Our robot arm plant needs a servo motor for one arm axis, bolted to the gear case and driving its first wheel directly.
The gear case, controller and cable set exist and will not change.

1. Volume: 3,000 a year. Factory cost aim: €450 each, tooling share included.
2. Torque 4.5 N m rated and 13.5 N m peak, both ways; top speed 4,000 rpm.
3. With power off, the motor holds 8 N m. The controller gives 24 V, 0.8 A at most, to release it.
4. Mounting: bore 105 H7, 65 mm deep, with a 2 mm x 20° lead-in; four M8 on a 135 mm circle at 45°. The joint keeps gear oil in.
5. The wheel needs a pinion of 10 teeth: normal module 1.25, pressure angle 20°, helix 20° left hand, profile shift +0.75, 17 mm over the tips, face 15 mm, its tip 82 mm ahead of the mounting face.
6. Room from the mounting face and shaft line: 185 mm back, 125 mm up, 72 mm down, 145 mm wide.
7. Mass: 8 kg at most, since the arm carries it.
8. Inverter: three-phase, 230 V, 7 A continuous, 22 A peak. The controller reads a resolver (7 V, 10 kHz) and a thermistor circuit.
9. Three screened cables, 13 mm across, arrive above the motor from the gear side. They must disconnect without soldering, and their screens must be earthed.
10. Surroundings: factory dust and splashes, IP54; gear oil round the pinion; any mounting position.
11. Bearings last 20,000 hours at two thirds of rated torque and 1,500 rpm.
12. Brake and position sensor can be changed from behind, with the motor still on the arm.

**Design reasoning**

**What ten small teeth do to the shaft**

The pitch radius is 1.25 × 10 / (2 cos 20°) = 6.65 mm. At 13.5 N m the tangential force is 13,500 / 6.65 = 2,030 N. The separating force is 2,030 × tan 21.2° = 790 N and the thrust 2,030 × tan 20° = 740 N, which reverses with the torque. Together the two cross forces give about 2,180 N, out on an overhung shaft. This load settles the bearings, the nose and the shaft.

**Fitting the motor into 185 mm**

| Choice | Taken | Alternative | Why it loses |
|---|---|---|---|
| Motor type | permanent magnets | induction rotor | at about half the air-gap shear the stack doubles: 166 + 57 = 223 mm behind the face |
| Front bearing | in a nose inside the gear case | starting at the mounting face | all moves back 42 mm, to 208 mm; overhang doubles from 41.5 to 83.5 mm |
| Pinion | cut on the shaft | fitted on an 8 mm stub | 2,180 × 7.5 / (π 8³/32) = 325 MPa before any keyway |
| Cable box | behind, over the resolver | on the barrel | the resolver's end screw reaches 153.5 mm anyway, and needs a cover of its own |
| Main housing | gravity die casting, sand core | milled from solid | a 6.4 kg block for a part of about 1.3 kg; the cost aim rules it out |

The nose is 62 mm long in the 65 mm bore. It takes the front end turns, bearing and seal, so this length costs nothing behind the flange.

**Torque from a 50 mm rotor**

At an air-gap shear of 20 kPa, a rotor 50.5 mm across and 56.7 mm long gives π/2 × 0.0505² × 0.0567 × 20,000 = 4.5 N m. The stator has 18 slots and nine coils of 44 turns in 1.0 mm wire. I estimate 0.74 N m/A at the rating and 0.71 at peak, so 6.1 A and 19 A. Current density is 6.1 / 0.785 = 7.8 A/mm².

Three rotor packs, each turned 6.67° from the last, reduce cogging. A glass band 0.3 mm thick holds the magnets; at 4,000 rpm each 8.6 g tile pulls 36 N, or about 6 MPa in the band, of several hundred that glass-epoxy takes.

**The shaft between teeth and seal**

Behind the teeth the shaft is 12 mm across, the size of their root. It swells on a 23 mm arc, which is also the hob's path, then on a short cone to the 20 mm seal land. The worst section is 12.6 mm across and 12.9 mm from mid-tooth: 2,180 × 12.9 / (π 12.6³/32) = 143 MPa, or about 155 with the thrust's moment. Case-hardening steel 16MnCr5 bears some 500 MPa in reversed bending, so it carries this even with 34 MPa of torsion and a notch factor of 2, and gives hard flanks. The case is only 0.25 mm deep, so the narrow tips keep a tough core.

**Thrust, play and a 0.2 mm brake gap**

The front bearing, a 6005, floats against a wave spring. Its 47 mm outside passes through the 52 mm stator bore, so the rotor goes in from behind. Over a 112 mm span it carries 2,180 × 153.5 / 112 = 2,990 N at peak.

The rear bearing takes the thrust. A single-row ball bearing has axial play of the order of 0.1 mm, half of the brake's gap. A double-row angular contact 3202 holds the rotor much closer. The brake's pilot clamps its outer ring against a shim; a second shim sets the gap and a third takes up the hub's play to the circlip.

The brake is a bought permanent-magnet unit of 9 N m and 15 W.

**A steel stack in a warm aluminium barrel**

The stack is 90 ±0.05 mm and the bore 89.91 mm. At 60 K rise the aluminium outgrows the steel by 90 × 11×10⁻⁶ × 60 = 0.06 mm, enough to free the loosest stacks. So the stack is also bonded: peak torque asks only 300 N over 16,000 mm², or 0.02 MPa. A set screw in a notch is the positive key. The shrink fit swells the barrel, so the locating band is turned to 104.93 mm. That suits a middling stack; in proportion, the tightest, 0.15 mm over its bore, would swell it to 105.05 mm.

**Oil in front, dust behind**

A double-lip fluororubber seal runs on the ground 20 mm land. A 2.5 mm O-ring sits at the root of the locating band, squeezed 26% against the plain bore and still about 15% opposite the lead-in. O-rings seal both housing joints. Sponge gaskets seal box and lid, with cast feet and pads that stop the squeeze at 30 and 33% and carry earth through bare metal.

**Getting a plug past a brake**

The stator's leads end in one plug, 28 x 16 mm over ears and latch. It passes a 30 x 17 mm window in the intermediate plate, then the resolver's 48 mm bore. The leads are then laid aside in a slot, in sleeves that keep them off the brake's armature. Power and resolver plugs stand in a bracket in the box. Three M20 glands face forward and grip the screens; the lowest cables pass 6 mm above the flange.

**Making 3,000 a year**

| Pieces | Material | Process | What it asks of the shape |
|---|---|---|---|
| Main housing | A356 | gravity die cast, turned | sand core for the room ahead of the stator's shoulder; draft on flange and ribs |
| Plate, rear housing, box | A356 | gravity die cast, machined | draft, machined seats |
| Lid | A380 | pressure die cast | 3 mm plate with a 2 mm rim, holes cast to size |
| Laminations | M270-35A, 0.35 mm | stamped | self-bonding strip |
| Shaft | 16MnCr5 | turned, hobbed, hardened, ground | run-out for hob, centres |
| Liners, wedges | PET film, 0.2 mm | laser cut, creased | rounded slot corners |
| Phase papers | PET film, 0.2 mm | die cut, curved | plain strip |
| Balancing rings | 6061-T6 | turned | stock for balance drilling |
| Clamps, end washer | 11SMnPb30 | turned | round, from bar |
| Plug bracket | DX51D, 1.52 mm | laser cut, bent | one bend |
| Gaskets | sponge | die cut | flat |
| Rating plate | 5052-H32 | laser cut, rolled | 0.46 mm sheet |

Bearings, brake, resolver, magnets, seals, glands and plugs are bought.

**Assembly and service**

The wound stator slides into the hot housing. Core and balancing rings are pressed on the shaft before the magnets are glued and banded. The rotor, with the plate on its rear bearing, enters on guides. Brake, rear housing, resolver, box, plugs and lid follow from behind.

The same order reversed reaches the resolver, then the brake, while four M5 screws still hold the plate. The arm must be propped first. The resolver's rotor is keyed, so it returns to its angle; its case turns under three clamps for setting.

**Check against the brief**

| Target | Verdict |
|---|---|
| 3,000 a year, €450 | Not costed. Castings, stamped sheets and bought brake and resolver serve it, but quotes must show it |
| 4.5 and 13.5 N m | To be tested; about 110 W of copper heat at the rating; at peak the inverter's spare 3 A can cover a small shortfall, but a larger one needs a longer stack |
| 4,000 rpm | To be tested; 0.74 N m/A means 179 V between phases at no load, of 230 V |
| Hold 8 N m, 0.8 A | Current met: 0.63 A. The brake is rated 9 N m; its maker must state what it holds hot |
| Mounting | Bolts and 62 mm nose fit; the band can jam in the bore, so it must be turned after the stator is shrunk in; oil-tightness to be tested |
| Pinion | Sizes met: 17 mm over the tips, 15 mm face, tip at 82 mm; tooth root and flank strength to be worked out, tooth contact to be tested |
| Room | Met: 166 of 185 mm back over the lid screws, 110.5 of 125 up, 64 of 72 down, 126 of 145 wide |
| 8 kg | To be weighed; estimate 7.0 kg |
| 7 and 22 A | To be tested; estimates 6.1 and 19 A |
| Resolver, thermistors, cables | Met: resolver for 7 V at 10 kHz, three thermistors, two plug pairs, screen-clamping glands |
| IP54, any position | To be tested |
| 20,000 h | Met by fatigue rating: the front bearing sees 664 N, (11,200/664)³ × 10⁶ / 90,000 = 53,000 h, and the rear one, with 180 N across and 260 N of thrust including the wave spring's, about 430 N against over 10 kN, so it lasts longer; grease life to be tested |
| Service from behind | Met if the new brake's pilot is as long as the old one's, a tolerance to be agreed with its maker, since the shim ahead of the bearing can't be reached from behind; the gap and hub shims are picked again, and the silicone round the leads' sleeves is cut and renewed |

Weak spots still open:
- The pinion tilts under load, by an estimated 39 µm over its face at peak. A 25 µm lead taper, called for at hobbing but not drawn, is to offset part of it. The taper must go on the drawing, and the flank load from the rest be worked out.
- The teeth are not finished after hardening, so they get 0.08 mm of backlash; the buyer has yet to be asked whether the axis can take it.
- The thermistors trip at 130 °C, about the long-term limit of PET film. Insulation ageing needs a test.

design.py (build123d, millimetres) builds the pieces and their assembly, and ends with product, the parts list, where each made piece names the folder of its shop programs. Part 1 of 2:

FILE: design.py
"""Flange-mounted AC servo motor for a robot axis: six poles, holding brake, resolver, helical pinion.

Every round piece is built along its own +Z, which points to the lid; its +Y points up, toward the glands.
Names that end in _X are places along the shaft, measured from the flange's mounting face.
"""
from functools import cache
from math import acos, atan, cos, degrees, hypot, pi, radians, sin, sqrt, tan

from build123d import *


RATED_TORQUE, PEAK_TORQUE, TOP_RPM = 4.5, 13.5, 4000

# ---- Standard holes
CLEAR = {3: 3.4, 4: 4.5, 5: 5.5, 8: 9}
PITCH = {3: 0.5, 4: 0.7, 5: 0.8, 20: 1.5}
LEAD_IN = 0.5
SPIGOT_PLAY, PILOT_PLAY = 0.06, 0.04  # off the diameters of the housings' spigots, and of the brake's and the resolver's pilots
CORD, GROOVE_W, GROOVE_DEPTH = 1.5, 2, 1.2  # O-rings and their grooves
MOUNT_CORD, MOUNT_GROOVE_W, MOUNT_GROOVE_DEPTH = 2.5, 3.3, 1.85  # squeezed 15% or more in a gear case's bore with a lead-in up to 2 x 20 or 1.5 x 45 degrees
DOWEL_D, DOWEL_L, DOWEL_DEPTH = 3, 8, 4  # ISO 2338

# ---- Main housing
BODY_D = 105  # the barrel, and the gear case's bore (H7)
BAND_SWELL = 0.07  # the locating band is turned this much under, since the stator's shrink fit swells it
BAND_D = BODY_D - BAND_SWELL
NOSE_X, NOSE_D, NOSE_TIP_D, NOSE_ROUND, BAND_L = -62, 104.2, 104, 4, 12
FLANGE_W, FLANGE_SIDE, FLANGE_T, FLANGE_FILLET, FLANGE_EDGE = 126, 86, 9, 3, 1.5
FLANGE_RIDGE = FLANGE_W / 2 * tan(radians(1))
BOLT_CIRCLE, SPOT_D, SPOT_X = 135, 18, 10.5  # four M8
PAD_T, PAD_FOOT_W, PAD_FLANK = 11.5, 32, 40
DRAFT = 1.5
RAMP_X, COLLAR_X, PLATE_X = 76, 80, 86
COLLAR_D, LUG_W, LUG_H, LUG_ROUND = 113, 110, 62, 2
RIB_X, RIB_NOSE, RIB_LAND, RIB_FLANK, RIB_ROUND, RIB_FILLET = 44, 15, 10, 40, 3, 2
TIE_W, TIE_H, TIE_DEPTH = 98, 51, 15  # the four M5 housing screws
AXIS_H = FLANGE_W / 2 + FLANGE_SIDE / 2 * tan(radians(DRAFT))  # it lies on the flange's parting ridge
NOSE_WALL, NOSE_ROOM_D, NOSE_BOSS_D, NOSE_BOSS_X = 8, 92, 59, -26.5  # the room stays 4 off the end turns
SHOULDER_D, SHOULDER_L = 87, 3  # the stator's stop
SEAL_BORE, SEAL_D, SEAL_W, SEAL_X = 20, 32, 7, -51  # DIN 3760 AS; its lip runs well behind the hob's run-out
NOSE_LIP_D, SPRING_X, SPRING_H = 28, -42, 3
SPIGOT_D, SPIGOT_L = 96, 6
HOUSING_DOWEL = (0, 52)

# ---- Bearings: bore, outside, width, inner ring's rim
FRONT_BEARING = (25, 47, 12, 32)  # 6005, floating; it passes through the stator's bore
REAR_BEARING = (15, 35, 15.9, 21.4)  # 3202, fixed; its two rows hold the rotor within 0.03 each way under the pinion's thrust of 740 N
HUB_X = 87  # the fixed bearing's rear face
FRONT_BEARING_X, REAR_BEARING_X = SPRING_X + SPRING_H, HUB_X - REAR_BEARING[2]
SEAT_OVER = 0.01  # k5 journals, H7 bores
SHIM_T, BEARING_SHIM_BORE = 0.3, 25  # DIN 988, picked in steps of 0.05 so that the brake's pilot nips the fixed bearing's outer ring
LIP_X = REAR_BEARING_X - SHIM_T

# ---- Stator
STATOR_X, STATOR_D, STATOR_BORE, SHEET, SHEETS = -3, 90, 52, 0.35, 162
STACK = SHEETS * SHEET
SHRINK_FIT, RIM_TOLERANCE = 0.09, 0.05  # on the rim as punched, plus or minus; heat takes two thirds of the fit, so the stack is also bonded, and a set screw keys it
SLOTS, TOOTH_W, SLOT_MOUTH, SLOT_TOP, SLOT_FLOOR, SLOT_ROUND = 18, 4.8, 2.5, 27.2, 39, 0.6  # the corner takes the liner's crease
NOTCH_W, NOTCH_DEPTH, NOTCH_PLAY = 4.2, 1.5, 0.2  # lines up the sheets in the stacking jig, and slides over the set screw's tip
SET_SCREW_X, SET_SCREW_L = STATOR_X + STACK - 2.5, 8  # M4, under the rating plate, at the seat's mouth: the stack enters only in line with it
FILM_T, LINER_OVER, WEDGE_LAP, WEDGE_ROUND = 0.2, 2.5, 3.5, 0.6  # the wedge is a cap whose legs lap inside the liner
COILS, COIL_SPAN, TURNS, WIRE_D = 9, 3, 44, 1  # single layer; the span is in slots; copper fills half of a slot and two thirds of an end turn
END_TURN_IN, END_TURN_OUT, END_TURN_T, END_TURN_RISE, END_TURN_H = 27.5, 41.7, 4.4, 7.5, 12.5
END_TURN_FROM, END_TURN_TO, COIL_NECK = -12, 68, 9  # degrees from the first leg; each neck reaches 9 from its leg toward the other
CREST = (END_TURN_FROM + END_TURN_TO) / 2
PAPER_OVER, PAPER_PAST, TAPE_T = 1.5, 5, 0.3  # phase paper stands out above and below the end turns, and runs 5 degrees past them

# ---- Rotor
POLES, TILES, AIR_GAP, MAGNET_T, MAGNET_ARC, BAND_T = 6, 3, 0.75, 3, 50, 0.3
ROTOR_D = STATOR_BORE - 2 * AIR_GAP
CORE_D, CORE_BORE, CORE_HOLE_D, CORE_HOLE_CIRCLE = ROTOR_D - 2 * MAGNET_T, 25, 4, 34
CORE_RIB_W, CORE_RIB_H = 3.5, 1  # they key the tiles, with room for the glue
PACK, TILE_L = SHEETS // TILES, 18.4  # the core is three packs, stacked to 18.9 within half a sheet, each with a ring of tiles
SKEW = 360 / SLOTS / TILES  # from pack to pack, against cogging
CORE_FIT, BALANCE_FIT = 0.06, 0.09
CORE_TOLERANCE = 0.03  # plus or minus on the punched bore, whose fit carries the torque
BALANCE_BORE, BALANCE_D, BALANCE_T, BALANCE_EDGE = CORE_BORE + CORE_FIT - BALANCE_FIT, 49, 5, 0.3

# ---- Shaft and pinion
TEETH, MODULE, HELIX, PRESSURE_ANGLE = 10, 1.25, -20, 20  # left hand
SHIFT, CASE = 0.75, 0.25  # the tips are cut back to a land of 0.6, which keeps a tough core between the cases
PINION_X, PINION_L, PINION_D, PINION_CHAMFER = -82, 15, 17, 0.8
LEAD_TAPER, CROWN = 0.025, 0.003  # off each flank at the inboard end, against the shaft's bending under load; called for at hobbing but not drawn
BACKLASH = 0.08  # allows for the quench, since the teeth aren't honed after it
CENTRE_D = 4  # the 60 degree centre is for hobbing and grinding
CENTRE_DEPTH = CENTRE_D / 2 / tan(radians(30))
NECK_D, NECK_ROUND, NECK_SWEEP, NECK_CONE = 12, 1.5, 23, 30  # from the teeth's root the shaft swells along the hob's own arc to the seal's land
NECK_X = PINION_X + PINION_L + NECK_ROUND  # the hob's travel ends here
SWEEP_X = NECK_X + 0.2
SHAFT_COLLAR_D, SHAFT_WAIST_D = 30, 20
HUB_BORE, TAIL_D, TAIL_X, SHAFT_END_X, TAIL_DEPTH = 15, 12, 123, 144, 14
BRAKE_KEY, RESOLVER_KEY = (5, 16, 3, 104), (3, 10, 1.8, 130)  # DIN 6885 A: width, length, depth in the shaft, middle
CLIP_GROOVE_D, CLIP_GROOVE_W, CLIP_T = 14.3, 1.1, 1  # DIN 471
SHAFT_SEATS = (SEAL_BORE, FRONT_BEARING[0] + SEAT_OVER, CORE_BORE + CORE_FIT, REAR_BEARING[0] + SEAT_OVER, HUB_BORE - 0.02, TAIL_D - 0.02)  # ground

# ---- Intermediate plate
PLATE_RIM_X, REAR_X = 93, 98
BRAKE_PILOT = 2  # the brake's pilot enters the bearing's seat
BRAKE_X = HUB_X + BRAKE_PILOT
PLATE_BOSS_D, PLATE_LIP_D, PLATE_LIP_T = 48, 30, 3
REAR_SPIGOT_D, REAR_SPIGOT_L = 90, 6
REAR_DOWEL = (0, -48.5)

# ---- The leads' way
LEAD_ANGLE, LEAD_CORNER = 170, 3.2
WINDOW = (25, 42, 30)  # in the plate, from and to a radius, and wide: the power plug passes through it
LEAD_SLOT = (16, 40.5, 13)  # in the rear housing: the plug passes through the resolver's bore, and its leads are laid aside in here
SLEEVE_BORE, SLEEVE_D = 5.5, 6.3  # a sleeve in each outer corner of the slot keeps the leads off the brake's armature
STATOR_SLEEVE, BRAKE_SLEEVE = [(LEAD_SLOT[1] - LEAD_CORNER, side * (LEAD_SLOT[2] / 2 - LEAD_CORNER)) for side in (-1, 1)]
STATOR_SLEEVE_X, BRAKE_SLEEVE_X, SLEEVE_END_X = 80, 101, 127

# ---- Brake
BRAKE_D, BRAKE_L, BRAKE_BODY_L, BRAKE_GAP, BRAKE_EAR_T = 65, 27, 19, 0.2, 4
BRAKE_CIRCLE, BRAKE_ANGLE = 73, 22.5
GAP_SHIM_T, HUB_SHIM_T, HUB_SHIM_D = 0.3, 0.4, 21  # DIN 988, picked in steps of 0.05: one sets the air gap, the other takes up the hub's end play
CLIP_X = BRAKE_X + BRAKE_L + HUB_SHIM_T  # the circlip lies against its groove's rear wall
CLIP_GROOVE_X = CLIP_X + CLIP_T - CLIP_GROOVE_W

# ---- Rear housing
REAR_D, REAR_END_X, FLUTE_D, FLUTE_EDGE = 104, 125, 14.5, 1
REAR_ROOM_D, REAR_WALL = 82, 7.5
REAR_CIRCLE, REAR_BOSS_D, REAR_SINK_D, REAR_SINK = 77, 9, 8, 4.5  # four M4
EARTH = (-12, -34)

# ---- Resolver (size 21) and its clamps
RESOLVER_D, RESOLVER_FLANGE_D, RESOLVER_FLANGE_T, RESOLVER_PILOT, RESOLVER_L = 48, 52.4, 2.5, 3, 22
RESOLVER_ROTOR_D, RESOLVER_ROTOR_L = 30, 22
END_WASHER_D, END_WASHER_T = 18, 3.5
CLAMP_CIRCLE, CLAMP_D, CLAMP_HEEL_D, CLAMP_T, CLAMP_SQUEEZE = 61, 12, 8, 2, 0.2

# ---- Connection box and lid
BOX_X, BOX_DEPTH, BOX_W, BOX_SHOULDER, BOX_TOP, BOX_CORNER, BOX_EDGE = 128.5, 28.7, 108, 84, 107, 7, 2.5
BOX_DRAFT, BOX_WALL, BOX_FLOOR = 2, 3, 4.5
BOX_SEAT_D, BOX_SEAT = 11, 3.5  # spot-faced for the washers
BOX_MOUTH_D, BOX_CIRCLE, BOX_EAR_D, BOX_FOOT_D = 88, 73, 19, 9  # three M5
GASKET_T = 5  # sponge, squeezed to the height of the box's feet
GLANDS = [(-33, 76), (0, 88), (33, 76)]
GLAND_THREAD, GLAND_AF, GLAND_L, GLAND_PAD_D, GLAND_PAD_T = 20, 22, 19, 26, 6  # M20 x 1.5
CABLE_D, STUB_X = 13, 102
BRAID_D, JACKET_END_X, BRAID_END_X, BRAID_GRIP = 11.5, 122, 135, 0.4  # the screen is bared inside the gland, for its contact spring
INSERT_D, INSERT_L, INSERT_GRIP = 15.5, 10, 0.4  # the gland's sealing ring, which the cap nut closes on the cable
LID_SCREWS = [(side * x, y) for side in (-1, 1) for x, y in ((48, 46), (41.5, -24))]
LID_BOSS_D, LID_THREAD, LID_PAD_D = 11.5, 12, 8
LID_GASKET_T, LID_GASKET_SET, LID_GASKET_W = 3, 2, 5  # sponge, squeezed to the height of the lid's pads
LID_T, LID_DEPTH, LID_RIM, LID_PLAY, LID_EDGE = 3, 7.5, 2.2, 0.3, 2
LID_X = BOX_X + BOX_DEPTH + LID_GASKET_SET
RIM_GROWTH = BOX_DEPTH * tan(radians(BOX_DRAFT))

# ---- Rating plate, under the barrel
LABEL_X, LABEL_L, LABEL_W, LABEL_T, LABEL_CORNER = 28, 44, 30, 0.46, 2

# ---- Plugs and their bracket
PLUG_X, PANEL_H = 146.5, 42  # the height is that of the panel's underside above the shaft
BRACKET_T, BRACKET_BEND, BRACKET_W, BRACKET_LOW, BRACKET_HIGH, BRACKET_CORNER = 1.52, 1.5, 80, -0.5, 20.8, 2.5  # low and high: from its foot's underside
BRACKET_FOOT_W, BRACKET_FOOT_END, BRACKET_RELIEF, PANEL_PLAY = 16, 64, 1.6, 0.15
BRACKET_SCREWS, BRACKET_PAD_W, BRACKET_PAD_T, BRACKET_THREAD = [(0, 51), (0, 59)], 8, 9, 5.4  # two M3 in a pad on the box's floor
BRACKET_X = BOX_X + BRACKET_PAD_T
POWER_W, POWER_T, POWER_L, POWER_PITCH, POWER_PROUD, LATCH_W, LATCH_H = 24, 13, 17, 5.7, 3, 6, 3
POWER_PLUG = (-24, PANEL_H + BRACKET_T + POWER_PROUD)
SIGNAL_L, POST_PITCH, POST_H, POST_AF, POST_STUD, POST_DEPTH = 13, 25, 4.8, 5, 5, 4  # D-sub, nine poles, with M3 screw locks
SIGNAL_GAP = BRACKET_T + POST_H  # between the two flanges
SIGNAL_PLUG = (24, PANEL_H + SIGNAL_GAP / 2)

TIES = [(i * TIE_W / 2, j * TIE_H / 2) for i in (-1, 1) for j in (-1, 1)]
BASE = (Align.CENTER, Align.CENTER, Align.MIN)


def polar(radius, angle):
    return radius * cos(radians(angle)), radius * sin(radians(angle))


def circle_of(diameter, count, first):
    return [polar(diameter / 2, first + k * 360 / count) for k in range(count)]


BOLTS = circle_of(BOLT_CIRCLE, 4, 45)
BRAKE_SCREWS = circle_of(BRAKE_CIRCLE, 4, BRAKE_ANGLE)
REAR_SCREWS = circle_of(REAR_CIRCLE, 4, 45)
BOX_SCREWS = circle_of(BOX_CIRCLE, 3, 90)
CLAMPS = circle_of(CLAMP_CIRCLE, 3, 30)


def lead_place(radius, offset):
    """A place in the leads' way, offset to the side of its middle."""
    return polar(hypot(radius, offset), LEAD_ANGLE + degrees(atan(offset / radius)))


def lead_way(inner, outer, width):
    with BuildSketch() as way:
        with Locations(polar((inner + outer) / 2, LEAD_ANGLE)):
            RectangleRounded(outer - inner, width, LEAD_CORNER, rotation=LEAD_ANGLE)
    return way.sketch


def level(z):
    return Plane.XY.offset(z)


def half_section(points):
    """A half section to revolve about Z. Points are (diameter, z) or (diameter, z, corner radius)."""
    with BuildSketch(Plane.XZ) as section:
        Polygon(*[(p[0] / 2, p[1]) for p in points], align=None)
        for d, z, radius in (p for p in points if len(p) == 3):
            fillet(section.vertices().sort_by_distance((d / 2, z, 0))[0], radius)
    return section.sketch


def ring_section(bore, outside, z0, z1, edge=0):
    if not edge:
        return half_section([(bore, z0), (outside, z0), (outside, z1), (bore, z1)])
    return half_section([(bore + 2 * edge, z0), (outside - 2 * edge, z0), (outside, z0 + edge), (outside, z1 - edge),
                         (outside - 2 * edge, z1), (bore + 2 * edge, z1), (bore, z1 - edge), (bore, z0 + edge)])


def drilling(d, depth, thread=None, thread_depth=0):
    """What a drill takes out below z = 0, with its point; a thread is plain, at its major diameter."""
    mouth = [(thread, 0), (thread, -thread_depth), (d, -thread_depth)] if thread else [(d, 0)]
    with BuildPart() as hole:
        revolve(half_section([(0, 0), *mouth, (d, -depth), (0, -depth - d / 2 * tan(radians(20)))]), Axis.Z)
    return hole.part


def tapping(thread, depth):
    return drilling(thread - PITCH[thread], depth + 3 * PITCH[thread], thread, depth)


def spigot_section(d, z, length):
    """A spigot that points to -Z from the face at z, with its lead-in and O-ring groove, from its tip to the face."""
    fit, floor, mid = d - SPIGOT_PLAY, d - 2 * GROOVE_DEPTH, z - length / 2
    return [(fit - 2 * LEAD_IN, z - length), (fit, z - length + LEAD_IN), (fit, mid - GROOVE_W / 2), (floor, mid - GROOVE_W / 2),
            (floor, mid + GROOVE_W / 2), (fit, mid + GROOVE_W / 2), (fit, z)]


# ======== Housings ========

def housing_bore():
    """The turned inside of the main housing, from the rear face through the stator's shoulder."""
    seat, end = STATOR_D - SHRINK_FIT, STATOR_X + STACK + 0.5
    return [(SPIGOT_D + 1.2, PLATE_X), (SPIGOT_D, PLATE_X - 1.2), (SPIGOT_D, PLATE_X - SPIGOT_L - 1), (STATOR_D + 2, PLATE_X - SPIGOT_L - 1),
            (STATOR_D + 1, PLATE_X - SPIGOT_L - 2), (STATOR_D + 1, end + 1), (seat, end), (seat, STATOR_X),
            (SHOULDER_D, STATOR_X), (SHOULDER_D, STATOR_X - SHOULDER_L)]


def bearing_bore():
    """The floating bearing's seat, from the boss's end to the wave spring's shoulder."""
    seat = FRONT_BEARING[1] + SEAT_OVER
    return [(seat + 2 * LEAD_IN, NOSE_BOSS_X), (seat, NOSE_BOSS_X - LEAD_IN), (seat, SPRING_X)]


def seal_bore():
    """The shaft seal's seat, from the nose's face through the lip."""
    return [(SEAL_D + 4, NOSE_X), (SEAL_D + 2, NOSE_X + 1), (SEAL_D + 2, SEAL_X - 2), (SEAL_D, SEAL_X), (SEAL_D, SEAL_X + SEAL_W),
            (NOSE_LIP_D, SEAL_X + SEAL_W), (NOSE_LIP_D, SPRING_X)]


def nose_outside():
    """The cast nose, a little under the locating band, and the step up to it."""
    return [(NOSE_TIP_D, NOSE_X, NOSE_ROUND), (NOSE_D, -BAND_L - 0.3), (BAND_D, -BAND_L)]


def nose_room():
    """The cored room round the front end turns."""
    ramp = STATOR_X - SHOULDER_L - (NOSE_ROOM_D - SHOULDER_D) / 2
    return [(NOSE_ROOM_D, ramp, 3), (NOSE_ROOM_D, NOSE_X + NOSE_WALL, 5), (NOSE_BOSS_D, NOSE_X + NOSE_WALL, 5)]


def flange_outline():
    """A square with its corners cut; top and bottom rise to the die's parting line."""
    a, b = FLANGE_W / 2, FLANGE_SIDE / 2
    half = [(a, -b), (a, b), (b, a), (0, AXIS_H), (-b, a)]
    with BuildSketch() as outline:
        Polygon(*half, *[(-x, -y) for x, y in half], align=None)
    return outline.sketch


def housing_body(rear=PLATE_X):
    """Barrel, collar and screw ribs as they leave the die, which parts at X = 0."""
    top, lean = LUG_H / 2, tan(radians(DRAFT))
    deep, crest = 20, LUG_W / 2
    with BuildPart() as rib:
        with BuildSketch(level(RIB_X - 5)) as section:
            Polygon((crest, top - RIB_LAND), (crest, top), (crest - deep, top + deep * lean), (crest - deep, top - RIB_LAND),
                    (crest - deep / 2, top - RIB_LAND - deep / 2 * tan(radians(RIB_FLANK))), align=None)
            fillet(section.vertices().group_by(Axis.X)[-1], RIB_ROUND)
        extrude(amount=rear - RIB_X + 5)
        split(bisect_by=Plane((crest, 0, RIB_X + 2), z_dir=(-sin(radians(RIB_NOSE)), 0, cos(radians(RIB_NOSE)))))
        fillet(rib.faces().sort_by(Axis.Z)[0].edges().filter_by(lambda e: e.center().X > crest - deep * 0.6), 1.5)
        mirror(about=Plane.XZ)
        mirror(about=Plane.YZ)
    with BuildPart() as body:
        revolve(half_section([(0, 1), (BODY_D + 16, 1), (BODY_D + 16, FLANGE_T - 1), (BODY_D, FLANGE_T + FLANGE_RIDGE + 1, FLANGE_FILLET),
                              (BODY_D, RAMP_X, 4), (COLLAR_D, COLLAR_X, 3), (COLLAR_D, rear), (0, rear)]), Axis.Z)
        with Locations((crest + 5, 0, RAMP_X), (-crest - 5, 0, RAMP_X)):
            Box(10, LUG_H, 20, align=BASE, mode=Mode.SUBTRACT)
        add(rib.part)
        fillet(body.edges(Select.NEW).filter_by(lambda e: e.center().Z < rear - 0.1), RIB_FILLET)
    return body.part


def flange_section(front, thick, a=FLANGE_W / 2):
    """The flange from the side: its back is drafted both ways from the middle."""
    with BuildSketch(Plane.XZ) as section:
        Polygon((-a, front), (a, front), (a, thick), (0, thick + FLANGE_RIDGE), (-a, thick), align=None)
    return section.sketch


def housing_flange(front=0):
    """The flange with a pad under each bolt."""
    with BuildPart() as plate:
        extrude(flange_section(front, FLANGE_T), amount=FLANGE_W, both=True)
        extrude(flange_section(front, FLANGE_T, AXIS_H).rotate(Axis.Z, 90), amount=FLANGE_W, both=True, mode=Mode.INTERSECT)
    with BuildPart() as flange:
        with BuildSketch(level(FLANGE_T - 1)):
            with PolarLocations(0, 2, 45, 180):
                SlotCenterToCenter(BOLT_CIRCLE + 6, PAD_FOOT_W)
        extrude(amount=PAD_T + 3 - FLANGE_T, taper=PAD_FLANK)
        extrude(flange_section(front, PAD_T), amount=FLANGE_W, both=True, mode=Mode.INTERSECT)
        add(plate.part)
        extrude(flange_outline(), amount=30, both=True, mode=Mode.INTERSECT)
        rim, back = flange_outline().wire(), flange.edges().filter_by(lambda e: e.bounding_box().min.Z > FLANGE_T - 0.5)
        fillet(back.filter_by(lambda e: rim.distance_to(((e @ 0.5).X, (e @ 0.5).Y, 0)) < 0.01), FLANGE_EDGE)
    return flange.part


@cache
def make_main_housing():
    with BuildPart() as housing:
        add(housing_body())
        add(housing_flange())
        floor = BODY_D - 2 * MOUNT_GROOVE_DEPTH  # for the O-ring in the gear case's bore
        revolve(half_section([(0, NOSE_X), *nose_outside(), (BAND_D, -MOUNT_GROOVE_W), (floor, -MOUNT_GROOVE_W), (floor, 0), (0, 0)]), Axis.Z)
        revolve(half_section([(0, PLATE_X), *housing_bore(), *nose_room(), (NOSE_BOSS_D, NOSE_BOSS_X), *bearing_bore(), *seal_bore()[::-1], (0, NOSE_X)]), Axis.Z, mode=Mode.SUBTRACT)
        with Locations(*[(x, y, 0) for x, y in BOLTS]):
            Cylinder(CLEAR[8] / 2, SPOT_X, align=BASE, mode=Mode.SUBTRACT)
            with Locations((0, 0, SPOT_X)):
                Cylinder(SPOT_D / 2, 5, align=BASE, mode=Mode.SUBTRACT)
        with Locations(*[(x, y, PLATE_X) for x, y in TIES]):
            add(tapping(5, TIE_DEPTH), mode=Mode.SUBTRACT)
        with Locations((*HOUSING_DOWEL, PLATE_X)):
            add(drilling(DOWEL_D + 0.1, DOWEL_DEPTH + 1), mode=Mode.SUBTRACT)
        with Locations(Plane((0, 0, SET_SCREW_X), z_dir=(0, -1, 0))):
            Cylinder(4 / 2, BODY_D, align=BASE, mode=Mode.SUBTRACT)
    return housing.part


def plate_rim(front=0, back=REAR_X - PLATE_X):
    """The plate's outside as cast: a bevelled rim and a flat lug on each side."""
    lean = 2 * tan(radians(DRAFT))
    rim, thick = PLATE_RIM_X - PLATE_X, REAR_X - PLATE_X
    with BuildPart() as plate:
        revolve(half_section([(0, front), (COLLAR_D - front * lean, front), (COLLAR_D - rim * lean, rim), (REAR_D, thick),
                              *([(REAR_D - 2 * (back - thick), back)] if back > thick else []), (0, back)]), Axis.Z)
        with BuildSketch(level(front)):
            RectangleRounded(LUG_W - front * lean, LUG_H - front * lean, LUG_ROUND)
        extrude(amount=back - front, taper=DRAFT)
        with BuildSketch(Plane.XZ):
            Polygon(*[(side * (LUG_W - z * lean) / 2, z) for side, z in ((1, front), (1, back), (-1, back), (-1, front))], align=None)
        extrude(amount=COLLAR_D, both=True, mode=Mode.INTERSECT)
    return plate.part


def plate_bore():
    """The plate's inside from its rear face: the rear housing's pilot, the brake's face and the fixed bearing's seat."""
    back, face, lip, seat = REAR_X - PLATE_X, BRAKE_X - PLATE_X, LIP_X - PLATE_X, REAR_BEARING[1] + SEAT_OVER
    return [(REAR_SPIGOT_D + 1.2, back), (REAR_SPIGOT_D, back - 1.2), (REAR_SPIGOT_D, face), (seat + 2 * LEAD_IN, face), (seat, face - LEAD_IN),
            (seat, lip), (PLATE_LIP_D, lip), (PLATE_LIP_D, lip - PLATE_LIP_T)]


def plate_front():
    """The plate's front from the bearing boss to the joint face."""
    tip = LIP_X - PLATE_X - PLATE_LIP_T
    return [(PLATE_BOSS_D - 2, tip), (PLATE_BOSS_D, tip + 1), (PLATE_BOSS_D, -SPIGOT_L), *spigot_section(SPIGOT_D, 0, SPIGOT_L)]


@cache
def make_intermediate_plate():
    back = REAR_X - PLATE_X
    with BuildPart() as plate:
        add(plate_rim())
        revolve(half_section([(0, plate_front()[0][1]), *plate_front(), (0, 0)]), Axis.Z)
        revolve(half_section([(0, back), *plate_bore(), (0, plate_bore()[-1][1])]), Axis.Z, mode=Mode.SUBTRACT)
        for d, places in ((CLEAR[5], TIES), (4, BRAKE_SCREWS), (4, REAR_SCREWS)):
            with Locations(*places):
                Hole(d / 2)
        extrude(lead_way(*WINDOW), amount=back, both=True, mode=Mode.SUBTRACT)
        with Locations(Location((*HOUSING_DOWEL, 0), (180, 0, 0)), (*REAR_DOWEL, back)):
            add(drilling(DOWEL_D - 0.02, DOWEL_DEPTH + 1.5), mode=Mode.SUBTRACT)
    return plate.part


def rear_body(front=0, back=REAR_END_X - REAR_X):
    """The rear housing's outside as cast, with a flute behind each housing screw."""
    lean = tan(radians(1))
    with BuildPart() as body:
        with Locations((0, 0, front)):
            Cone(REAR_D / 2 - front * lean, REAR_D / 2 - back * lean, back - front, align=BASE)
        with Locations(*[(x, y, front) for x, y in TIES]):
            Cone(FLUTE_D / 2 + front * lean, FLUTE_D / 2 + back * lean, back - front, align=BASE, mode=Mode.SUBTRACT)
        fillet(body.edges().filter_by(lambda e: e.bounding_box().size.Z > 1 and abs(e.center().Y) > 1 and hypot(e.center().X, e.center().Y) > REAR_D / 2 - 1), FLUTE_EDGE)
    return body.part


def rear_room(mouth=-REAR_SPIGOT_L):
    """The cored room for the brake, with a column for each screw."""
    lean, floor = tan(radians(BOX_DRAFT)), REAR_END_X - REAR_X - REAR_WALL
    grow = (-REAR_SPIGOT_L - mouth) * lean
    with BuildPart() as room:
        with BuildSketch(level(mouth)) as outline:
            Circle(REAR_ROOM_D / 2 + 1 + grow)
            with Locations(*REAR_SCREWS):
                Circle(REAR_BOSS_D / 2 - grow, mode=Mode.SUBTRACT)
            fillet(outline.vertices().filter_by(lambda v: abs(v.Y) > 1 and hypot(v.X, v.Y) > REAR_ROOM_D / 2), 3 + grow)
        extrude(amount=floor - mouth, taper=BOX_DRAFT)
        fillet(room.faces().sort_by(Axis.Z)[-1].edges(), 1)
    return room.part


def resolver_bore():
    back = REAR_END_X - REAR_X
    return [(RESOLVER_D + 2 * LEAD_IN, back), (RESOLVER_D, back - LEAD_IN), (RESOLVER_D, back - REAR_WALL)]


@cache
def make_rear_housing():
    back = REAR_END_X - REAR_X
    with BuildPart() as housing:
        add(rear_body())
        revolve(half_section([(0, -REAR_SPIGOT_L), *spigot_section(REAR_SPIGOT_D, 0, REAR_SPIGOT_L), (0, 0)]), Axis.Z)
        add(rear_room(), mode=Mode.SUBTRACT)
        revolve(half_section([(0, back), *resolver_bore(), (0, back - REAR_WALL)]), Axis.Z, mode=Mode.SUBTRACT)
        with Locations(*[(x, y, back) for x, y in REAR_SCREWS]):
            CounterBoreHole(CLEAR[4] / 2, REAR_SINK_D / 2, REAR_SINK)
        for d, places in ((5, BOX_SCREWS), (3, CLAMPS), (4, [EARTH])):
            with Locations(*[(x, y, back - REAR_WALL - 2) for x, y in places]):
                Cylinder(d / 2, REAR_WALL + 2, align=BASE, mode=Mode.SUBTRACT)
        extrude(level(back) * lead_way(*LEAD_SLOT), amount=-REAR_WALL - 1.5, mode=Mode.SUBTRACT)
        with Locations(Location((*REAR_DOWEL, 0), (180, 0, 0))):
            add(drilling(DOWEL_D + 0.1, DOWEL_DEPTH + 1), mode=Mode.SUBTRACT)
    return housing.part


# ======== Connection box ========

def box_outline(grow):
    """Round about the shaft below, straight at the sides, arched over the glands."""
    half, rise = BOX_W / 2, BOX_TOP - BOX_SHOULDER
    arch = (half ** 2 + rise ** 2) / (2 * rise)
    w = half + grow
    shoulder = BOX_TOP - arch + sqrt((arch + grow) ** 2 - w ** 2)
    with BuildSketch() as outline:
        with BuildLine():
            Line((w, 0), (w, shoulder))
            ThreePointArc((w, shoulder), (0, BOX_TOP + grow), (-w, shoulder))
            Line((-w, shoulder), (-w, 0))
            ThreePointArc((-w, 0), (0, -w), (w, 0))
        make_face()
        fillet(outline.vertices().group_by(Axis.Y)[-1], BOX_CORNER + grow)
    return outline.sketch


def box_inside(grow, boss_d):
    """The outline less a boss for each lid screw."""
    with BuildSketch() as inside:
        add(box_outline(grow))
        before = inside.vertices()
        with Locations(*LID_SCREWS):
            Circle(boss_d / 2, mode=Mode.SUBTRACT)
        fillet([v for v in inside.vertices() if min(v.distance_to(u) for u in before) > 0.01 and not inside.sketch.is_inside(Vector(v) * 1.002)
                and v.distance_to(box_outline(grow).wire()) < 0.01], 3)
    return inside.sketch


def box_mouth():
    """The opening over the resolver, with an ear for each screw."""
    with BuildSketch() as mouth:
        Circle(BOX_MOUTH_D / 2)
        with PolarLocations(BOX_CIRCLE / 2 + BOX_EAR_D / 2, 3, 90):
            SlotCenterToCenter(BOX_EAR_D, BOX_EAR_D, mode=Mode.SUBTRACT)
        fillet(mouth.vertices().filter_by(lambda v: abs(v.Y) > 1 and hypot(v.X, v.Y) > BOX_MOUTH_D / 2 - 0.1), 2)
    return mouth.sketch


@cache
def box_casting(stock=0):
    """The box as cast, with stock on its rim."""
    foot, rim, more = BOX_X - REAR_END_X, BOX_DEPTH + stock, stock * tan(radians(BOX_DRAFT))
    with BuildPart() as room:
        extrude(level(rim) * box_inside(RIM_GROWTH - BOX_WALL + more, LID_BOSS_D - 2 * more), amount=BOX_FLOOR - rim, taper=BOX_DRAFT)
        fillet(room.faces().sort_by(Axis.Z)[0].edges(), 1)
    with BuildPart() as box:
        extrude(level(rim) * box_outline(RIM_GROWTH + more), amount=-rim, taper=BOX_DRAFT)
        fillet(box.faces().sort_by(Axis.Z)[0].edges(), BOX_EDGE)
        add(room.part, mode=Mode.SUBTRACT)
        with Locations(*[(x, y, BOX_FLOOR) for x, y in GLANDS]):
            Cone(GLAND_PAD_D / 2 + 1, GLAND_PAD_D / 2, GLAND_PAD_T - BOX_FLOOR, align=BASE)
        fillet(box.edges().filter_by(GeomType.CIRCLE).filter_by(lambda e: abs(e.radius - GLAND_PAD_D / 2 - 1) < 0.01), 0.8)
        with BuildSketch(level(BRACKET_PAD_T)):
            with Locations((0, (BRACKET_SCREWS[0][1] + BRACKET_SCREWS[1][1]) / 2)):
                SlotCenterToCenter(BRACKET_SCREWS[1][1] - BRACKET_SCREWS[0][1], BRACKET_PAD_W, rotation=90)
        extrude(amount=BOX_FLOOR - BRACKET_PAD_T, taper=-2 * BOX_DRAFT)
        fillet(box.edges(Select.LAST).group_by(Axis.Z)[0], 0.8)
        extrude(level(BOX_FLOOR) * box_mouth(), amount=-BOX_FLOOR, taper=2 * BOX_DRAFT, mode=Mode.SUBTRACT)
        with Locations(*[(x, y, -foot) for x, y in BOX_SCREWS]):  # the feet set the gasket's squeeze and earth the box
            Cone(BOX_FOOT_D / 2 - 0.25, BOX_FOOT_D / 2, foot, align=BASE)
        fillet(box.edges().filter_by(GeomType.CIRCLE).filter_by(lambda e: e.is_closed and abs(e.radius - BOX_FOOT_D / 2) < 0.01), 0.8)
    return box.part


@cache
def make_connection_box():
    with BuildPart() as box:
        add(box_casting())
        for d, places in ((CLEAR[5], BOX_SCREWS), (GLAND_THREAD, GLANDS)):
            with Locations(*places):
                Hole(d / 2)
        with Locations(*[(x, y, BOX_SEAT) for x, y in BOX_SCREWS]):
            Cylinder(BOX_SEAT_D / 2, BOX_DEPTH, align=BASE, mode=Mode.SUBTRACT)
        with Locations(*[(x, y, BOX_DEPTH) for x, y in LID_SCREWS]):
            add(tapping(5, LID_THREAD), mode=Mode.SUBTRACT)
        with Locations(*[(x, y, BRACKET_PAD_T) for x, y in BRACKET_SCREWS]):
            add(tapping(3, BRACKET_THREAD), mode=Mode.SUBTRACT)
    return box.part


def bracket_panel():
    """The upright of the plugs' bracket, seen from below, with Y from the foot's underside toward the lid. It ends where the foot's bend begins."""
    middle, root = PLUG_X - BRACKET_X, BRACKET_T + BRACKET_BEND
    with BuildSketch() as panel:
        with Locations((0, (BRACKET_LOW + BRACKET_HIGH) / 2)):
            RectangleRounded(BRACKET_W, BRACKET_HIGH - BRACKET_LOW, BRACKET_CORNER)
        with Locations((0, root)):
            Rectangle(BRACKET_FOOT_W + 2 * BRACKET_RELIEF, 2 * root, align=(Align.CENTER, Align.MAX), mode=Mode.SUBTRACT)
        with Locations(*[(side * (BRACKET_FOOT_W + BRACKET_RELIEF) / 2, root) for side in (-1, 1)]):
            Circle(BRACKET_RELIEF / 2, mode=Mode.SUBTRACT)
        with Locations((POWER_PLUG[0], middle)):
            Rectangle(POWER_W + 2 * PANEL_PLAY, POWER_T + 2 * PANEL_PLAY, mode=Mode.SUBTRACT)
            Rectangle(LATCH_W + 4 * PANEL_PLAY, POWER_T / 2 + LATCH_H + 2 * PANEL_PLAY, align=(Align.CENTER, Align.MIN), mode=Mode.SUBTRACT)
        with Locations((SIGNAL_PLUG[0], middle)):
            add(d_shell(0.4 + PANEL_PLAY), mode=Mode.SUBTRACT)
            with GridLocations(POST_PITCH, 0, 2, 1):
                Circle(CLEAR[3] / 2, mode=Mode.SUBTRACT)
    return panel.sketch


def bracket_foot():
    """The foot, from the end of its bend."""
    start = PANEL_H + BRACKET_T + BRACKET_BEND
    with BuildSketch() as foot:
        with Locations((0, start)):
            Rectangle(BRACKET_FOOT_W, BRACKET_FOOT_END - start, align=(Align.CENTER, Align.MIN))
        fillet(foot.vertices().group_by(Axis.Y)[-1], BRACKET_CORNER)
        with Locations(*BRACKET_SCREWS):
            Circle(CLEAR[3] / 2, mode=Mode.SUBTRACT)
    return foot.sketch


def make_plug_bracket():
    """Holds the motor's two plugs in the box. The origin is on the motor's axis, level with the foot's underside."""
    root = BRACKET_T + BRACKET_BEND
    with BuildPart() as bracket:
        extrude(bracket_foot(), amount=BRACKET_T)
        extrude(Plane.XZ.offset(-PANEL_H - BRACKET_T) * bracket_panel(), amount=BRACKET_T)
        with BuildSketch(Plane.YZ):
            with Locations((PANEL_H + root, root)):
                Circle(root)
                Circle(BRACKET_BEND, mode=Mode.SUBTRACT)
                Rectangle(root, root, align=Align.MAX, mode=Mode.INTERSECT)
        extrude(amount=BRACKET_FOOT_W / 2, both=True)
    return bracket.part


@cache
def make_lid():
    """Z = 0 is the face that lies on the gasket."""
    rim, inside = LID_DEPTH - LID_T, RIM_GROWTH + LID_PLAY
    with BuildPart() as lid:
        extrude(level(-rim) * box_outline(inside + LID_RIM), amount=LID_DEPTH, taper=BOX_DRAFT)
        fillet(lid.faces().sort_by(Axis.Z)[-1].edges(), LID_EDGE)
        extrude(level(-rim) * box_outline(inside + rim * tan(radians(4))), amount=rim, taper=4, mode=Mode.SUBTRACT)
        fillet(lid.edges().filter_by_position(Axis.Z, -0.01, 0.01), 0.6)
        with Locations(*[(x, y, -LID_GASKET_SET) for x, y in LID_SCREWS]):  # the pads set the gasket's squeeze and earth the lid
            Cone(LID_PAD_D / 2 - 0.1, LID_PAD_D / 2, LID_GASKET_SET, align=BASE)
            Cone(CLEAR[5] / 2 + 0.15, CLEAR[5] / 2, LID_GASKET_SET + LID_T, align=BASE, mode=Mode.SUBTRACT)
        fillet(lid.edges().filter_by(GeomType.CIRCLE).filter_by(lambda e: e.is_closed and abs(e.radius - LID_PAD_D / 2) < 0.01), 0.5)
    return lid.part


def box_gasket_outline():
    with BuildSketch() as outline:
        Circle(REAR_D / 2)
        add(box_mouth(), mode=Mode.SUBTRACT)
        with Locations(*BOX_SCREWS):
            Circle(BOX_FOOT_D / 2, mode=Mode.SUBTRACT)
    return outline.sketch


def make_box_gasket():
    with BuildPart() as gasket:
        extrude(box_gasket_outline(), amount=GASKET_T)
    return gasket.part


def lid_gasket_outline():
    with BuildSketch() as outline:
        add(box_outline(RIM_GROWTH))
        add(box_inside(RIM_GROWTH - LID_GASKET_W, LID_BOSS_D + 3), mode=Mode.SUBTRACT)
        with Locations(*LID_SCREWS):
            Circle(LID_PAD_D / 2, mode=Mode.SUBTRACT)
    return outline.sketch


def make_lid_gasket():
    with BuildPart() as gasket:
        extrude(lid_gasket_outline(), amount=LID_GASKET_T)
    return gasket.part


def make_rating_plate():
    """Rolled to the barrel; the origin is on the barrel's axis."""
    arc = degrees(LABEL_W / (BODY_D / 2 + LABEL_T / 2))
    with BuildPart() as plate:
        revolve(ring_section(BODY_D, BODY_D + 2 * LABEL_T, 0, LABEL_L).rotate(Axis.Z, -arc / 2), Axis.Z, arc)
        fillet(plate.edges().filter_by(lambda e: e.length < 2 * LABEL_T), LABEL_CORNER)
    return plate.part


# ======== Stator ========

def slot_half_width(u, inset=0):
    """Half a slot's width, u from the axis, between teeth with parallel flanks."""
    half = pi / SLOTS
    return u * tan(half) - (TOOTH_W / 2 + inset) / cos(half)


def slot_corners(top, floor, inset):
    return [(u, side * slot_half_width(u, inset)) for u, side in ((top, -1), (floor, -1), (floor, 1), (top, 1))]


def slot_outline(top, inset=0):
    """A slot along +X from top to its floor, less inset along flanks and floor."""
    with BuildSketch() as slot:
        Polygon(*slot_corners(top, SLOT_FLOOR - inset, inset), align=None)
        fillet(slot.vertices().group_by(Axis.X)[-1], SLOT_ROUND - inset)
    return slot.sketch


def notch_outline():
    with BuildSketch() as notch:
        with Locations((0, STATOR_D / 2)):
            RectangleRounded(NOTCH_W, 2 * NOTCH_DEPTH, 0.4)
    return notch.sketch


def make_stator_lamination():
    with BuildPart() as sheet:
        with BuildSketch():
            Circle(STATOR_D / 2)
            Circle(STATOR_BORE / 2, mode=Mode.SUBTRACT)
            with PolarLocations(0, SLOTS):
                add(slot_outline(SLOT_TOP), mode=Mode.SUBTRACT)
            with PolarLocations(STATOR_BORE / 2 + 1, SLOTS):
                Rectangle(4, SLOT_MOUTH, mode=Mode.SUBTRACT)
            add(notch_outline(), mode=Mode.SUBTRACT)
        extrude(amount=SHEET)
    return sheet.part


def make_slot_liner():
    """Creased film. The origin is on the motor's axis, at the stack's front."""
    with BuildPart() as liner:
        with BuildSketch(level(-LINER_OVER)):
            add(slot_outline(SLOT_TOP))
            add(slot_outline(SLOT_TOP - 1, FILM_T), mode=Mode.SUBTRACT)
        extrude(amount=STACK + 2 * LINER_OVER)
    return liner.part


def under_teeth(inset, reach):
    """The room inside the liner from the tooth tips to reach, less inset."""
    with BuildSketch() as room:
        Polygon(*slot_corners(SLOT_TOP + inset, reach, FILM_T + inset), align=None)
        fillet(room.vertices().group_by(Axis.X)[0], WEDGE_ROUND - inset)
    return room.sketch


def make_slot_wedge():
    """A cap of creased film under the tooth tips, with its legs along the liner's flanks. It has the liner's origin."""
    with BuildPart() as wedge:
        with BuildSketch(level(-LINER_OVER)):
            add(under_teeth(0, SLOT_TOP + WEDGE_LAP))
            add(under_teeth(FILM_T, SLOT_FLOOR), mode=Mode.SUBTRACT)
        extrude(amount=STACK + 2 * LINER_OVER)
    return wedge.part


def on_end_turn(angle, side):
    """A point on an end turn's inner (-1) or outer (1) face, or its middle (0). It climbs outward over its span, so that the nine coils nest like a basket."""
    climb = (END_TURN_OUT - END_TURN_IN - END_TURN_T) * (angle - END_TURN_FROM) / (END_TURN_TO - END_TURN_FROM)
    return polar(END_TURN_IN + climb + END_TURN_T * (1 + side) / 2, angle)


def end_turn_arc(first, last, side):
    return Edge.make_three_point_arc(*[on_end_turn(a, side) for a in (first, (first + last) / 2, last)])


def end_turn_outline(first=END_TURN_FROM, last=END_TURN_TO):
    """An end turn seen along the shaft, or its part between two angles."""
    with BuildSketch() as outline:
        with BuildLine():
            add([end_turn_arc(a, b, side) for side in (-1, 1) for a, b in ((END_TURN_FROM, CREST), (CREST, END_TURN_TO))])
            for a in (END_TURN_FROM, END_TURN_TO):
                Line(on_end_turn(a, -1), on_end_turn(a, 1))
        make_face()
        Polygon((0, 0), polar(STATOR_D, first), polar(STATOR_D, last), align=None, mode=Mode.INTERSECT)
    return outline.sketch


def leg_outline():
    """What liner and wedge leave of a slot."""
    with BuildSketch() as leg:
        add(slot_outline(SLOT_TOP + WEDGE_LAP, FILM_T))
        add(under_teeth(FILM_T, SLOT_TOP + WEDGE_LAP))
    return leg.sketch


def make_coil():
    """Two legs, three slots apart. Each fans out into a neck, which carries the end turn."""
    span, foot, band = COIL_SPAN * 360 / SLOTS, STACK / 2 + LINER_OVER, STACK / 2 + END_TURN_RISE
    with BuildSketch(level(foot)) as bundle:
        Polygon(*slot_corners(SLOT_TOP + WEDGE_ROUND, SLOT_FLOOR - WEDGE_ROUND, 2.5 * FILM_T), align=None)
    with BuildPart() as coil:
        extrude(level(band) * end_turn_outline(), amount=END_TURN_H, dir=(0, 0, 1))
        fillet(coil.edges().group_by(Axis.Z)[-1].filter_by(GeomType.LINE), END_TURN_H - 4)
        for angle, first, last in ((0, END_TURN_FROM, COIL_NECK), (span, span - COIL_NECK, END_TURN_TO)):
            neck = level(band - PAPER_OVER) * end_turn_outline(first, last)
            extrude(neck, amount=PAPER_OVER, dir=(0, 0, 1))
            loft([bundle.sketch.rotate(Axis.Z, angle).face(), neck.face()], ruled=True)
            extrude(leg_outline().rotate(Axis.Z, angle), amount=foot, dir=(0, 0, 1))
        mirror(about=Plane.XY)
    return coil.part


def paper_arc():
    """Where a phase paper lies on the outer face of an end turn, under the next coil: centre, radius, and its angles about that centre."""
    arc = end_turn_arc(END_TURN_FROM, CREST, 1)
    first, last = (degrees(atan((end - arc.arc_center).Y / (end - arc.arc_center).X)) for end in (arc @ 0, arc @ 1))
    return arc.arc_center, arc.radius, first - PAPER_PAST, last + PAPER_PAST


def make_phase_paper():
    """The origin is on the motor's axis."""
    centre, radius, first, last = paper_arc()
    with BuildPart() as paper:
        section = ring_section(2 * radius, 2 * (radius + FILM_T), 0, END_TURN_H + 2 * PAPER_OVER)
        revolve(Pos(centre) * section.rotate(Axis.Z, first), Axis(centre, (0, 0, 1)), last - first)
    return paper.part


def make_thermistor():
    with BuildPart() as bead:
        Box(3, 6, 2.5, align=BASE)
        fillet(bead.edges().filter_by(Axis.Y).group_by(Axis.Z)[-1], 1.2)
    return bead.part

# ======== Rotor ========

def shaft_section():
    """The shaft's outline from the pinion's tip to the tail, each seat with its lead-in."""
    (_, front, core, rear, hub, tail), c = SHAFT_SEATS, LEAD_IN
    teeth_end, collar, core_end = PINION_X + PINION_L, STATOR_X - BALANCE_T, STATOR_X + STACK + BALANCE_T + 2
    shoulder, groove_end = FRONT_BEARING_X + FRONT_BEARING[2], CLIP_GROOVE_X + CLIP_GROOVE_W
    cone = SWEEP_X + NECK_SWEEP * tan(radians(NECK_CONE / 2))
    land = cone + (SEAL_BORE - NECK_D) / 2 / tan(radians(NECK_CONE))
    return [(PINION_D - 2 * PINION_CHAMFER, PINION_X), (PINION_D, PINION_X + PINION_CHAMFER), (PINION_D, teeth_end - PINION_CHAMFER),
            (PINION_D - 2 * PINION_CHAMFER, teeth_end), (NECK_D, teeth_end, NECK_ROUND), (NECK_D, cone, NECK_SWEEP), (SEAL_BORE, land),
            (SEAL_BORE, FRONT_BEARING_X - 3.5), (front, FRONT_BEARING_X - 0.5), (front, shoulder),
            (SHAFT_COLLAR_D - 2 * c, shoulder), (SHAFT_COLLAR_D, shoulder + c), (SHAFT_COLLAR_D, collar), (core, collar), (core, core_end - 1),
            (core - 2 * c, core_end), (SHAFT_WAIST_D, core_end), (SHAFT_WAIST_D, REAR_BEARING_X), (rear, REAR_BEARING_X), (rear, HUB_X - 1.2),
            (hub, HUB_X - 0.2), (hub, CLIP_GROOVE_X), (CLIP_GROOVE_D, CLIP_GROOVE_X), (CLIP_GROOVE_D, groove_end), (hub, groove_end),
            (hub, TAIL_X - 0.3), (hub - 0.4, TAIL_X), (tail, TAIL_X), (tail, SHAFT_END_X - c), (tail - 2 * c, SHAFT_END_X)]


def pinion_outline():
    """The transverse section of the involute teeth, run out past the tips."""
    helix = radians(HELIX)
    alpha = atan(tan(radians(PRESSURE_ANGLE)) / cos(helix))
    pitch = MODULE * TEETH / cos(helix) / 2
    base, root, tip = pitch * cos(alpha), pitch - MODULE * (1.25 - SHIFT), PINION_D / 2 + 0.05
    involute = lambda a: tan(a) - a
    half = lambda r: degrees((pi / 2 + 2 * SHIFT * tan(radians(PRESSURE_ANGLE))) / TEETH - BACKLASH / 2 / pitch + involute(alpha) - involute(acos(base / r)))
    radii = [base + 0.05 + (tip - base - 0.05) * k / 4 for k in range(5)]
    with BuildSketch() as outline:
        with BuildLine():
            for tooth in range(TEETH):
                a, b = tooth * 360 / TEETH, (tooth + 1) * 360 / TEETH
                rising = Spline(*[polar(r, a - half(r)) for r in radii])
                falling = Spline(*[polar(r, a + half(r)) for r in radii[::-1]])
                Line(rising @ 1, falling @ 0)
                ThreePointArc(falling @ 1, polar(root, (a + b) / 2), polar(radii[0], b - half(radii[0])))
        make_face()
    return outline.face(), degrees((NECK_X - PINION_X) * tan(helix) / pitch)


@cache
def make_shaft():
    outline, twist = pinion_outline()
    with BuildPart() as gaps:
        with Locations((0, 0, PINION_X)):
            Cylinder(PINION_D, NECK_X - PINION_X, align=BASE)
            add(Solid.extrude_linear_with_rotation(outline, (0, 0, 0), (0, 0, NECK_X - PINION_X), twist), mode=Mode.SUBTRACT)
    with BuildPart() as shaft:
        revolve(half_section([(0, PINION_X + CENTRE_DEPTH), (CENTRE_D, PINION_X), *shaft_section(), (0, SHAFT_END_X)]), Axis.Z)
        add(gaps.part, mode=Mode.SUBTRACT)
        for seat, (width, length, depth, x) in ((HUB_BORE, BRAKE_KEY), (TAIL_D, RESOLVER_KEY)):
            with BuildSketch(Plane((0, seat / 2 - depth, x), x_dir=(0, 0, 1), z_dir=(0, 1, 0))):
                SlotOverall(length, width)
            extrude(amount=width, mode=Mode.SUBTRACT)
        with Locations((0, 0, SHAFT_END_X)):
            add(tapping(5, TAIL_DEPTH), mode=Mode.SUBTRACT)
    return shaft.part


def rotor_outline():
    with BuildSketch() as outline:
        Circle(CORE_D / 2)
        with PolarLocations(CORE_D / 2, POLES, 180 / POLES):
            RectangleRounded(2 * CORE_RIB_H, CORE_RIB_W, 0.4)
    return outline.sketch


def make_rotor_lamination():
    with BuildPart() as sheet:
        with BuildSketch():
            add(rotor_outline())
            Circle(CORE_BORE / 2, mode=Mode.SUBTRACT)
            with PolarLocations(CORE_HOLE_CIRCLE / 2, POLES):
                Circle(CORE_HOLE_D / 2, mode=Mode.SUBTRACT)
        extrude(amount=SHEET)
    return sheet.part


def make_magnet():
    with BuildPart() as tile:
        revolve(ring_section(CORE_D, ROTOR_D, 0, TILE_L).rotate(Axis.Z, -MAGNET_ARC / 2), Axis.Z, MAGNET_ARC)
    return tile.part


def make_ring(bore, outside, height, edge=0):
    with BuildPart() as ring:
        revolve(ring_section(bore, outside, 0, height, edge), Axis.Z)
    return ring.part


def make_balancing_ring():
    with BuildPart() as ring:
        revolve(ring_section(BALANCE_BORE, BALANCE_D, 0, BALANCE_T, BALANCE_EDGE), Axis.Z)
    return ring.part


def make_end_washer():
    """Clamps the resolver's rotor against the shaft's shoulder."""
    with BuildPart() as washer:
        revolve(ring_section(CLEAR[5], END_WASHER_D, 0, END_WASHER_T), Axis.Z)
        chamfer(washer.faces().sort_by(Axis.Z)[-1].outer_wire().edges(), LEAD_IN)
    return washer.part


def clamp_section():
    heel = RESOLVER_FLANGE_T - CLAMP_SQUEEZE
    return [(CLAMP_HEEL_D, -heel), (CLAMP_HEEL_D, 0), (CLAMP_D, 0), (CLAMP_D, CLAMP_T)]


def make_resolver_clamp():
    """Z = 0 bears on the resolver's flange; the heel stops just short of the housing."""
    with BuildPart() as clamp:
        revolve(half_section([(CLEAR[3], clamp_section()[0][1]), *clamp_section(), (CLEAR[3], CLAMP_T)]), Axis.Z)
    return clamp.part


# ======== Bought parts ========

def ball_rows(bore, outside, width, rows):
    """The rows' places, the radius that they run on, and the balls' radius."""
    return [(0, 0, width * (k + 0.5) / rows) for k in range(rows)], (bore + outside) / 4, (outside - bore) / 8


def make_inner_ring(bore, outside, width, rim, rows=1):
    places, pitch, ball = ball_rows(bore, outside, width, rows)
    with BuildPart() as ring:
        revolve(ring_section(bore, rim, 0, width, 0.3), Axis.Z)
        with Locations(*places):
            Torus(pitch, ball + 0.03, mode=Mode.SUBTRACT)
    return ring.part


def make_outer_ring(bore, outside, width, rim, rows=1):
    """With its seals and its balls, which run in the inner ring's raceways."""
    places, pitch, ball = ball_rows(bore, outside, width, rows)
    with BuildPart() as ring:
        revolve(ring_section(rim + 0.6, outside, 0, width, 0.3), Axis.Z)
        with Locations(*places):
            Torus(pitch, ball)
    return ring.part


def make_wave_spring():
    """Three waves, as fitted; free it stands 5 high."""
    outside, width, t = FRONT_BEARING[1] - 1, 3.5, 0.5
    wave = lambda d: Edge.make_spline([Vector(*polar(d / 2, a), (SPRING_H - t) * (1 + cos(radians(3 * a))) / 2) for a in range(0, 360, 10)], periodic=True)
    with BuildPart() as spring:
        add(Solid.extrude(Face.make_surface_from_curves(wave(outside - 2 * width), wave(outside)), (0, 0, t)))
    return spring.part


def make_shaft_seal():
    """The sealing lip faces the gear oil, at -Z; the dust lip faces the bearing."""
    d, w = SEAL_BORE, SEAL_W
    with BuildPart() as seal:
        revolve(half_section([(SEAL_D, 0), (SEAL_D, w - 0.5), (SEAL_D - 1, w), (d + 1, w), (d - 0.1, w - 0.4), (d + 2, w - 2), (d - 0.4, 1.6),
                              (d + 1.5, 0.5), (d + 4, 0.5), (d + 4.5, w - 2), (SEAL_D - 3, w - 2), (SEAL_D - 3, 0)]), Axis.Z)
    return seal.part


def make_o_ring(bore, cord):
    with BuildPart() as ring:
        Torus((bore + cord) / 2, cord / 2)
    return ring.part


def make_brake_body():
    """Coil and magnet in a steel pot; its pilot holds the fixed bearing's outer ring."""
    with BuildPart() as body:
        with BuildSketch():
            Circle(BRAKE_D / 2)
            with PolarLocations(0, 2, BRAKE_ANGLE, 180):
                SlotCenterToCenter(BRAKE_CIRCLE, 9)
            with Locations(*BRAKE_SCREWS):
                Circle(CLEAR[4] / 2, mode=Mode.SUBTRACT)
        extrude(amount=BRAKE_EAR_T)
        Cylinder(BRAKE_D / 2, BRAKE_BODY_L, align=BASE)
        Hole(PLATE_LIP_D / 2)
        pilot = REAR_BEARING[1] - PILOT_PLAY
        revolve(half_section([(PLATE_LIP_D, 0), (PLATE_LIP_D, -BRAKE_PILOT), (pilot - 0.6, -BRAKE_PILOT), (pilot, 0.3 - BRAKE_PILOT), (pilot, 0)]), Axis.Z)
        revolve(ring_section(40, 56, BRAKE_BODY_L - 1, BRAKE_BODY_L), Axis.Z, mode=Mode.SUBTRACT)
    return body.part


def make_brake_armature():
    """Armature, flat spring and keyed hub, drawn released; the hub bears through the gap shim on the fixed bearing's inner ring."""
    face, foot = BRAKE_BODY_L + BRAKE_GAP, GAP_SHIM_T - BRAKE_PILOT
    with BuildPart() as armature:
        revolve(half_section([(HUB_BORE, foot), (21, foot), (21, 3), (26, 5), (26, face + 4), (38, face + 4), (38, face), (BRAKE_D - 2, face), (BRAKE_D - 2, face + 4),
                              (54, face + 4), (54, BRAKE_L - 0.5), (53, BRAKE_L), (HUB_BORE, BRAKE_L)]), Axis.Z)
        with Locations((0, HUB_BORE / 2, -BRAKE_PILOT)):
            Box(BRAKE_KEY[0], 4.6, BRAKE_L + BRAKE_PILOT, align=BASE, mode=Mode.SUBTRACT)
    return armature.part


def make_key(width, length):
    with BuildPart() as key:
        with BuildSketch():
            SlotOverall(length, width)
        extrude(amount=width)
    return key.part


def make_circlip():
    with BuildPart() as clip:
        with BuildSketch():
            with Locations((0, 0.5)):
                Circle(CLIP_GROOVE_D / 2 + 1.6)
            with Locations((0, -8.7)):
                RectangleRounded(8.5, 4, 1.5)
            Circle(CLIP_GROOVE_D / 2, mode=Mode.SUBTRACT)
            with Locations((0, -8)):
                Rectangle(1.2, 6, mode=Mode.SUBTRACT)
            with Locations((-2.4, -8.9), (2.4, -8.9)):
                Circle(0.85, mode=Mode.SUBTRACT)
        extrude(amount=CLIP_T)
    return clip.part


def make_resolver_stator():
    """Z = 0 is the face of its servo flange."""
    pilot, bore = RESOLVER_D - PILOT_PLAY, RESOLVER_ROTOR_D + 0.8
    with BuildPart() as stator:
        revolve(half_section([(bore, -RESOLVER_PILOT), (pilot - 1, -RESOLVER_PILOT), (pilot, 0.5 - RESOLVER_PILOT), (pilot, 0), (RESOLVER_FLANGE_D, 0),
                              (RESOLVER_FLANGE_D, RESOLVER_FLANGE_T), (RESOLVER_D, RESOLVER_FLANGE_T), (RESOLVER_D, RESOLVER_L, 1), (bore, RESOLVER_L)]), Axis.Z)
    return stator.part


def make_resolver_rotor():
    with BuildPart() as rotor:
        revolve(ring_section(TAIL_D, RESOLVER_ROTOR_D, 0, RESOLVER_ROTOR_L, 0.2), Axis.Z)
        with Locations((0, TAIL_D / 2, 0)):
            Box(RESOLVER_KEY[0], 2.8, RESOLVER_ROTOR_L, align=BASE, mode=Mode.SUBTRACT)
    return rotor.part


def make_gland():
    """Z = 0 bears on the box; the thread points to -Z."""
    with BuildPart() as gland:
        revolve(half_section([(0, -GLAND_PAD_T), (GLAND_THREAD, -GLAND_PAD_T), (GLAND_THREAD, 5), (GLAND_AF - 0.4, 5),
                              (GLAND_AF - 0.4, GLAND_L - 2, 5), (INSERT_D + 0.5, GLAND_L), (0, GLAND_L)]), Axis.Z)
        for z, height in ((0, 3), (7, 5)):  # body and cap nut
            with BuildSketch(level(z)):
                RegularPolygon(GLAND_AF / 2, 6, major_radius=False, rotation=30)
            extrude(amount=height)
        corner = GLAND_AF / cos(pi / 6)
        revolve(half_section([(0, -GLAND_PAD_T), (corner + 1, -GLAND_PAD_T), (corner + 1, 2), (GLAND_AF - 1, 3.6), (GLAND_AF - 0.2, 6.4), (corner + 1, 8),
                              (corner + 1, 11), (GLAND_AF, 12.4), (GLAND_AF, GLAND_L), (0, GLAND_L)]), Axis.Z, mode=Mode.INTERSECT)
        Hole(CABLE_D / 2 + 0.3)
        with Locations((0, 0, GLAND_L - INSERT_L)):
            Cylinder(INSERT_D / 2, INSERT_L, align=BASE, mode=Mode.SUBTRACT)
    return gland.part


def make_gland_spring():
    """A crown of eight fingers, rolled from strip, that presses on the cable's screen."""
    seat, tip, t = CABLE_D + 0.6, BRAID_D - BRAID_GRIP, 0.5
    with BuildPart() as spring:
        revolve(half_section([(seat, 0), (seat, 2), (tip + t, 5), (tip, 5), (seat - t, 2), (seat - t, 0)]), Axis.Z)
        with BuildSketch(level(2)):
            with PolarLocations(seat / 2, 8):
                Rectangle(4, 1.2)
        extrude(amount=3, mode=Mode.SUBTRACT)
        with Locations((seat / 2, 0, 0)):
            Box(4, 1.2, 2, align=BASE, mode=Mode.SUBTRACT)
    return spring.part
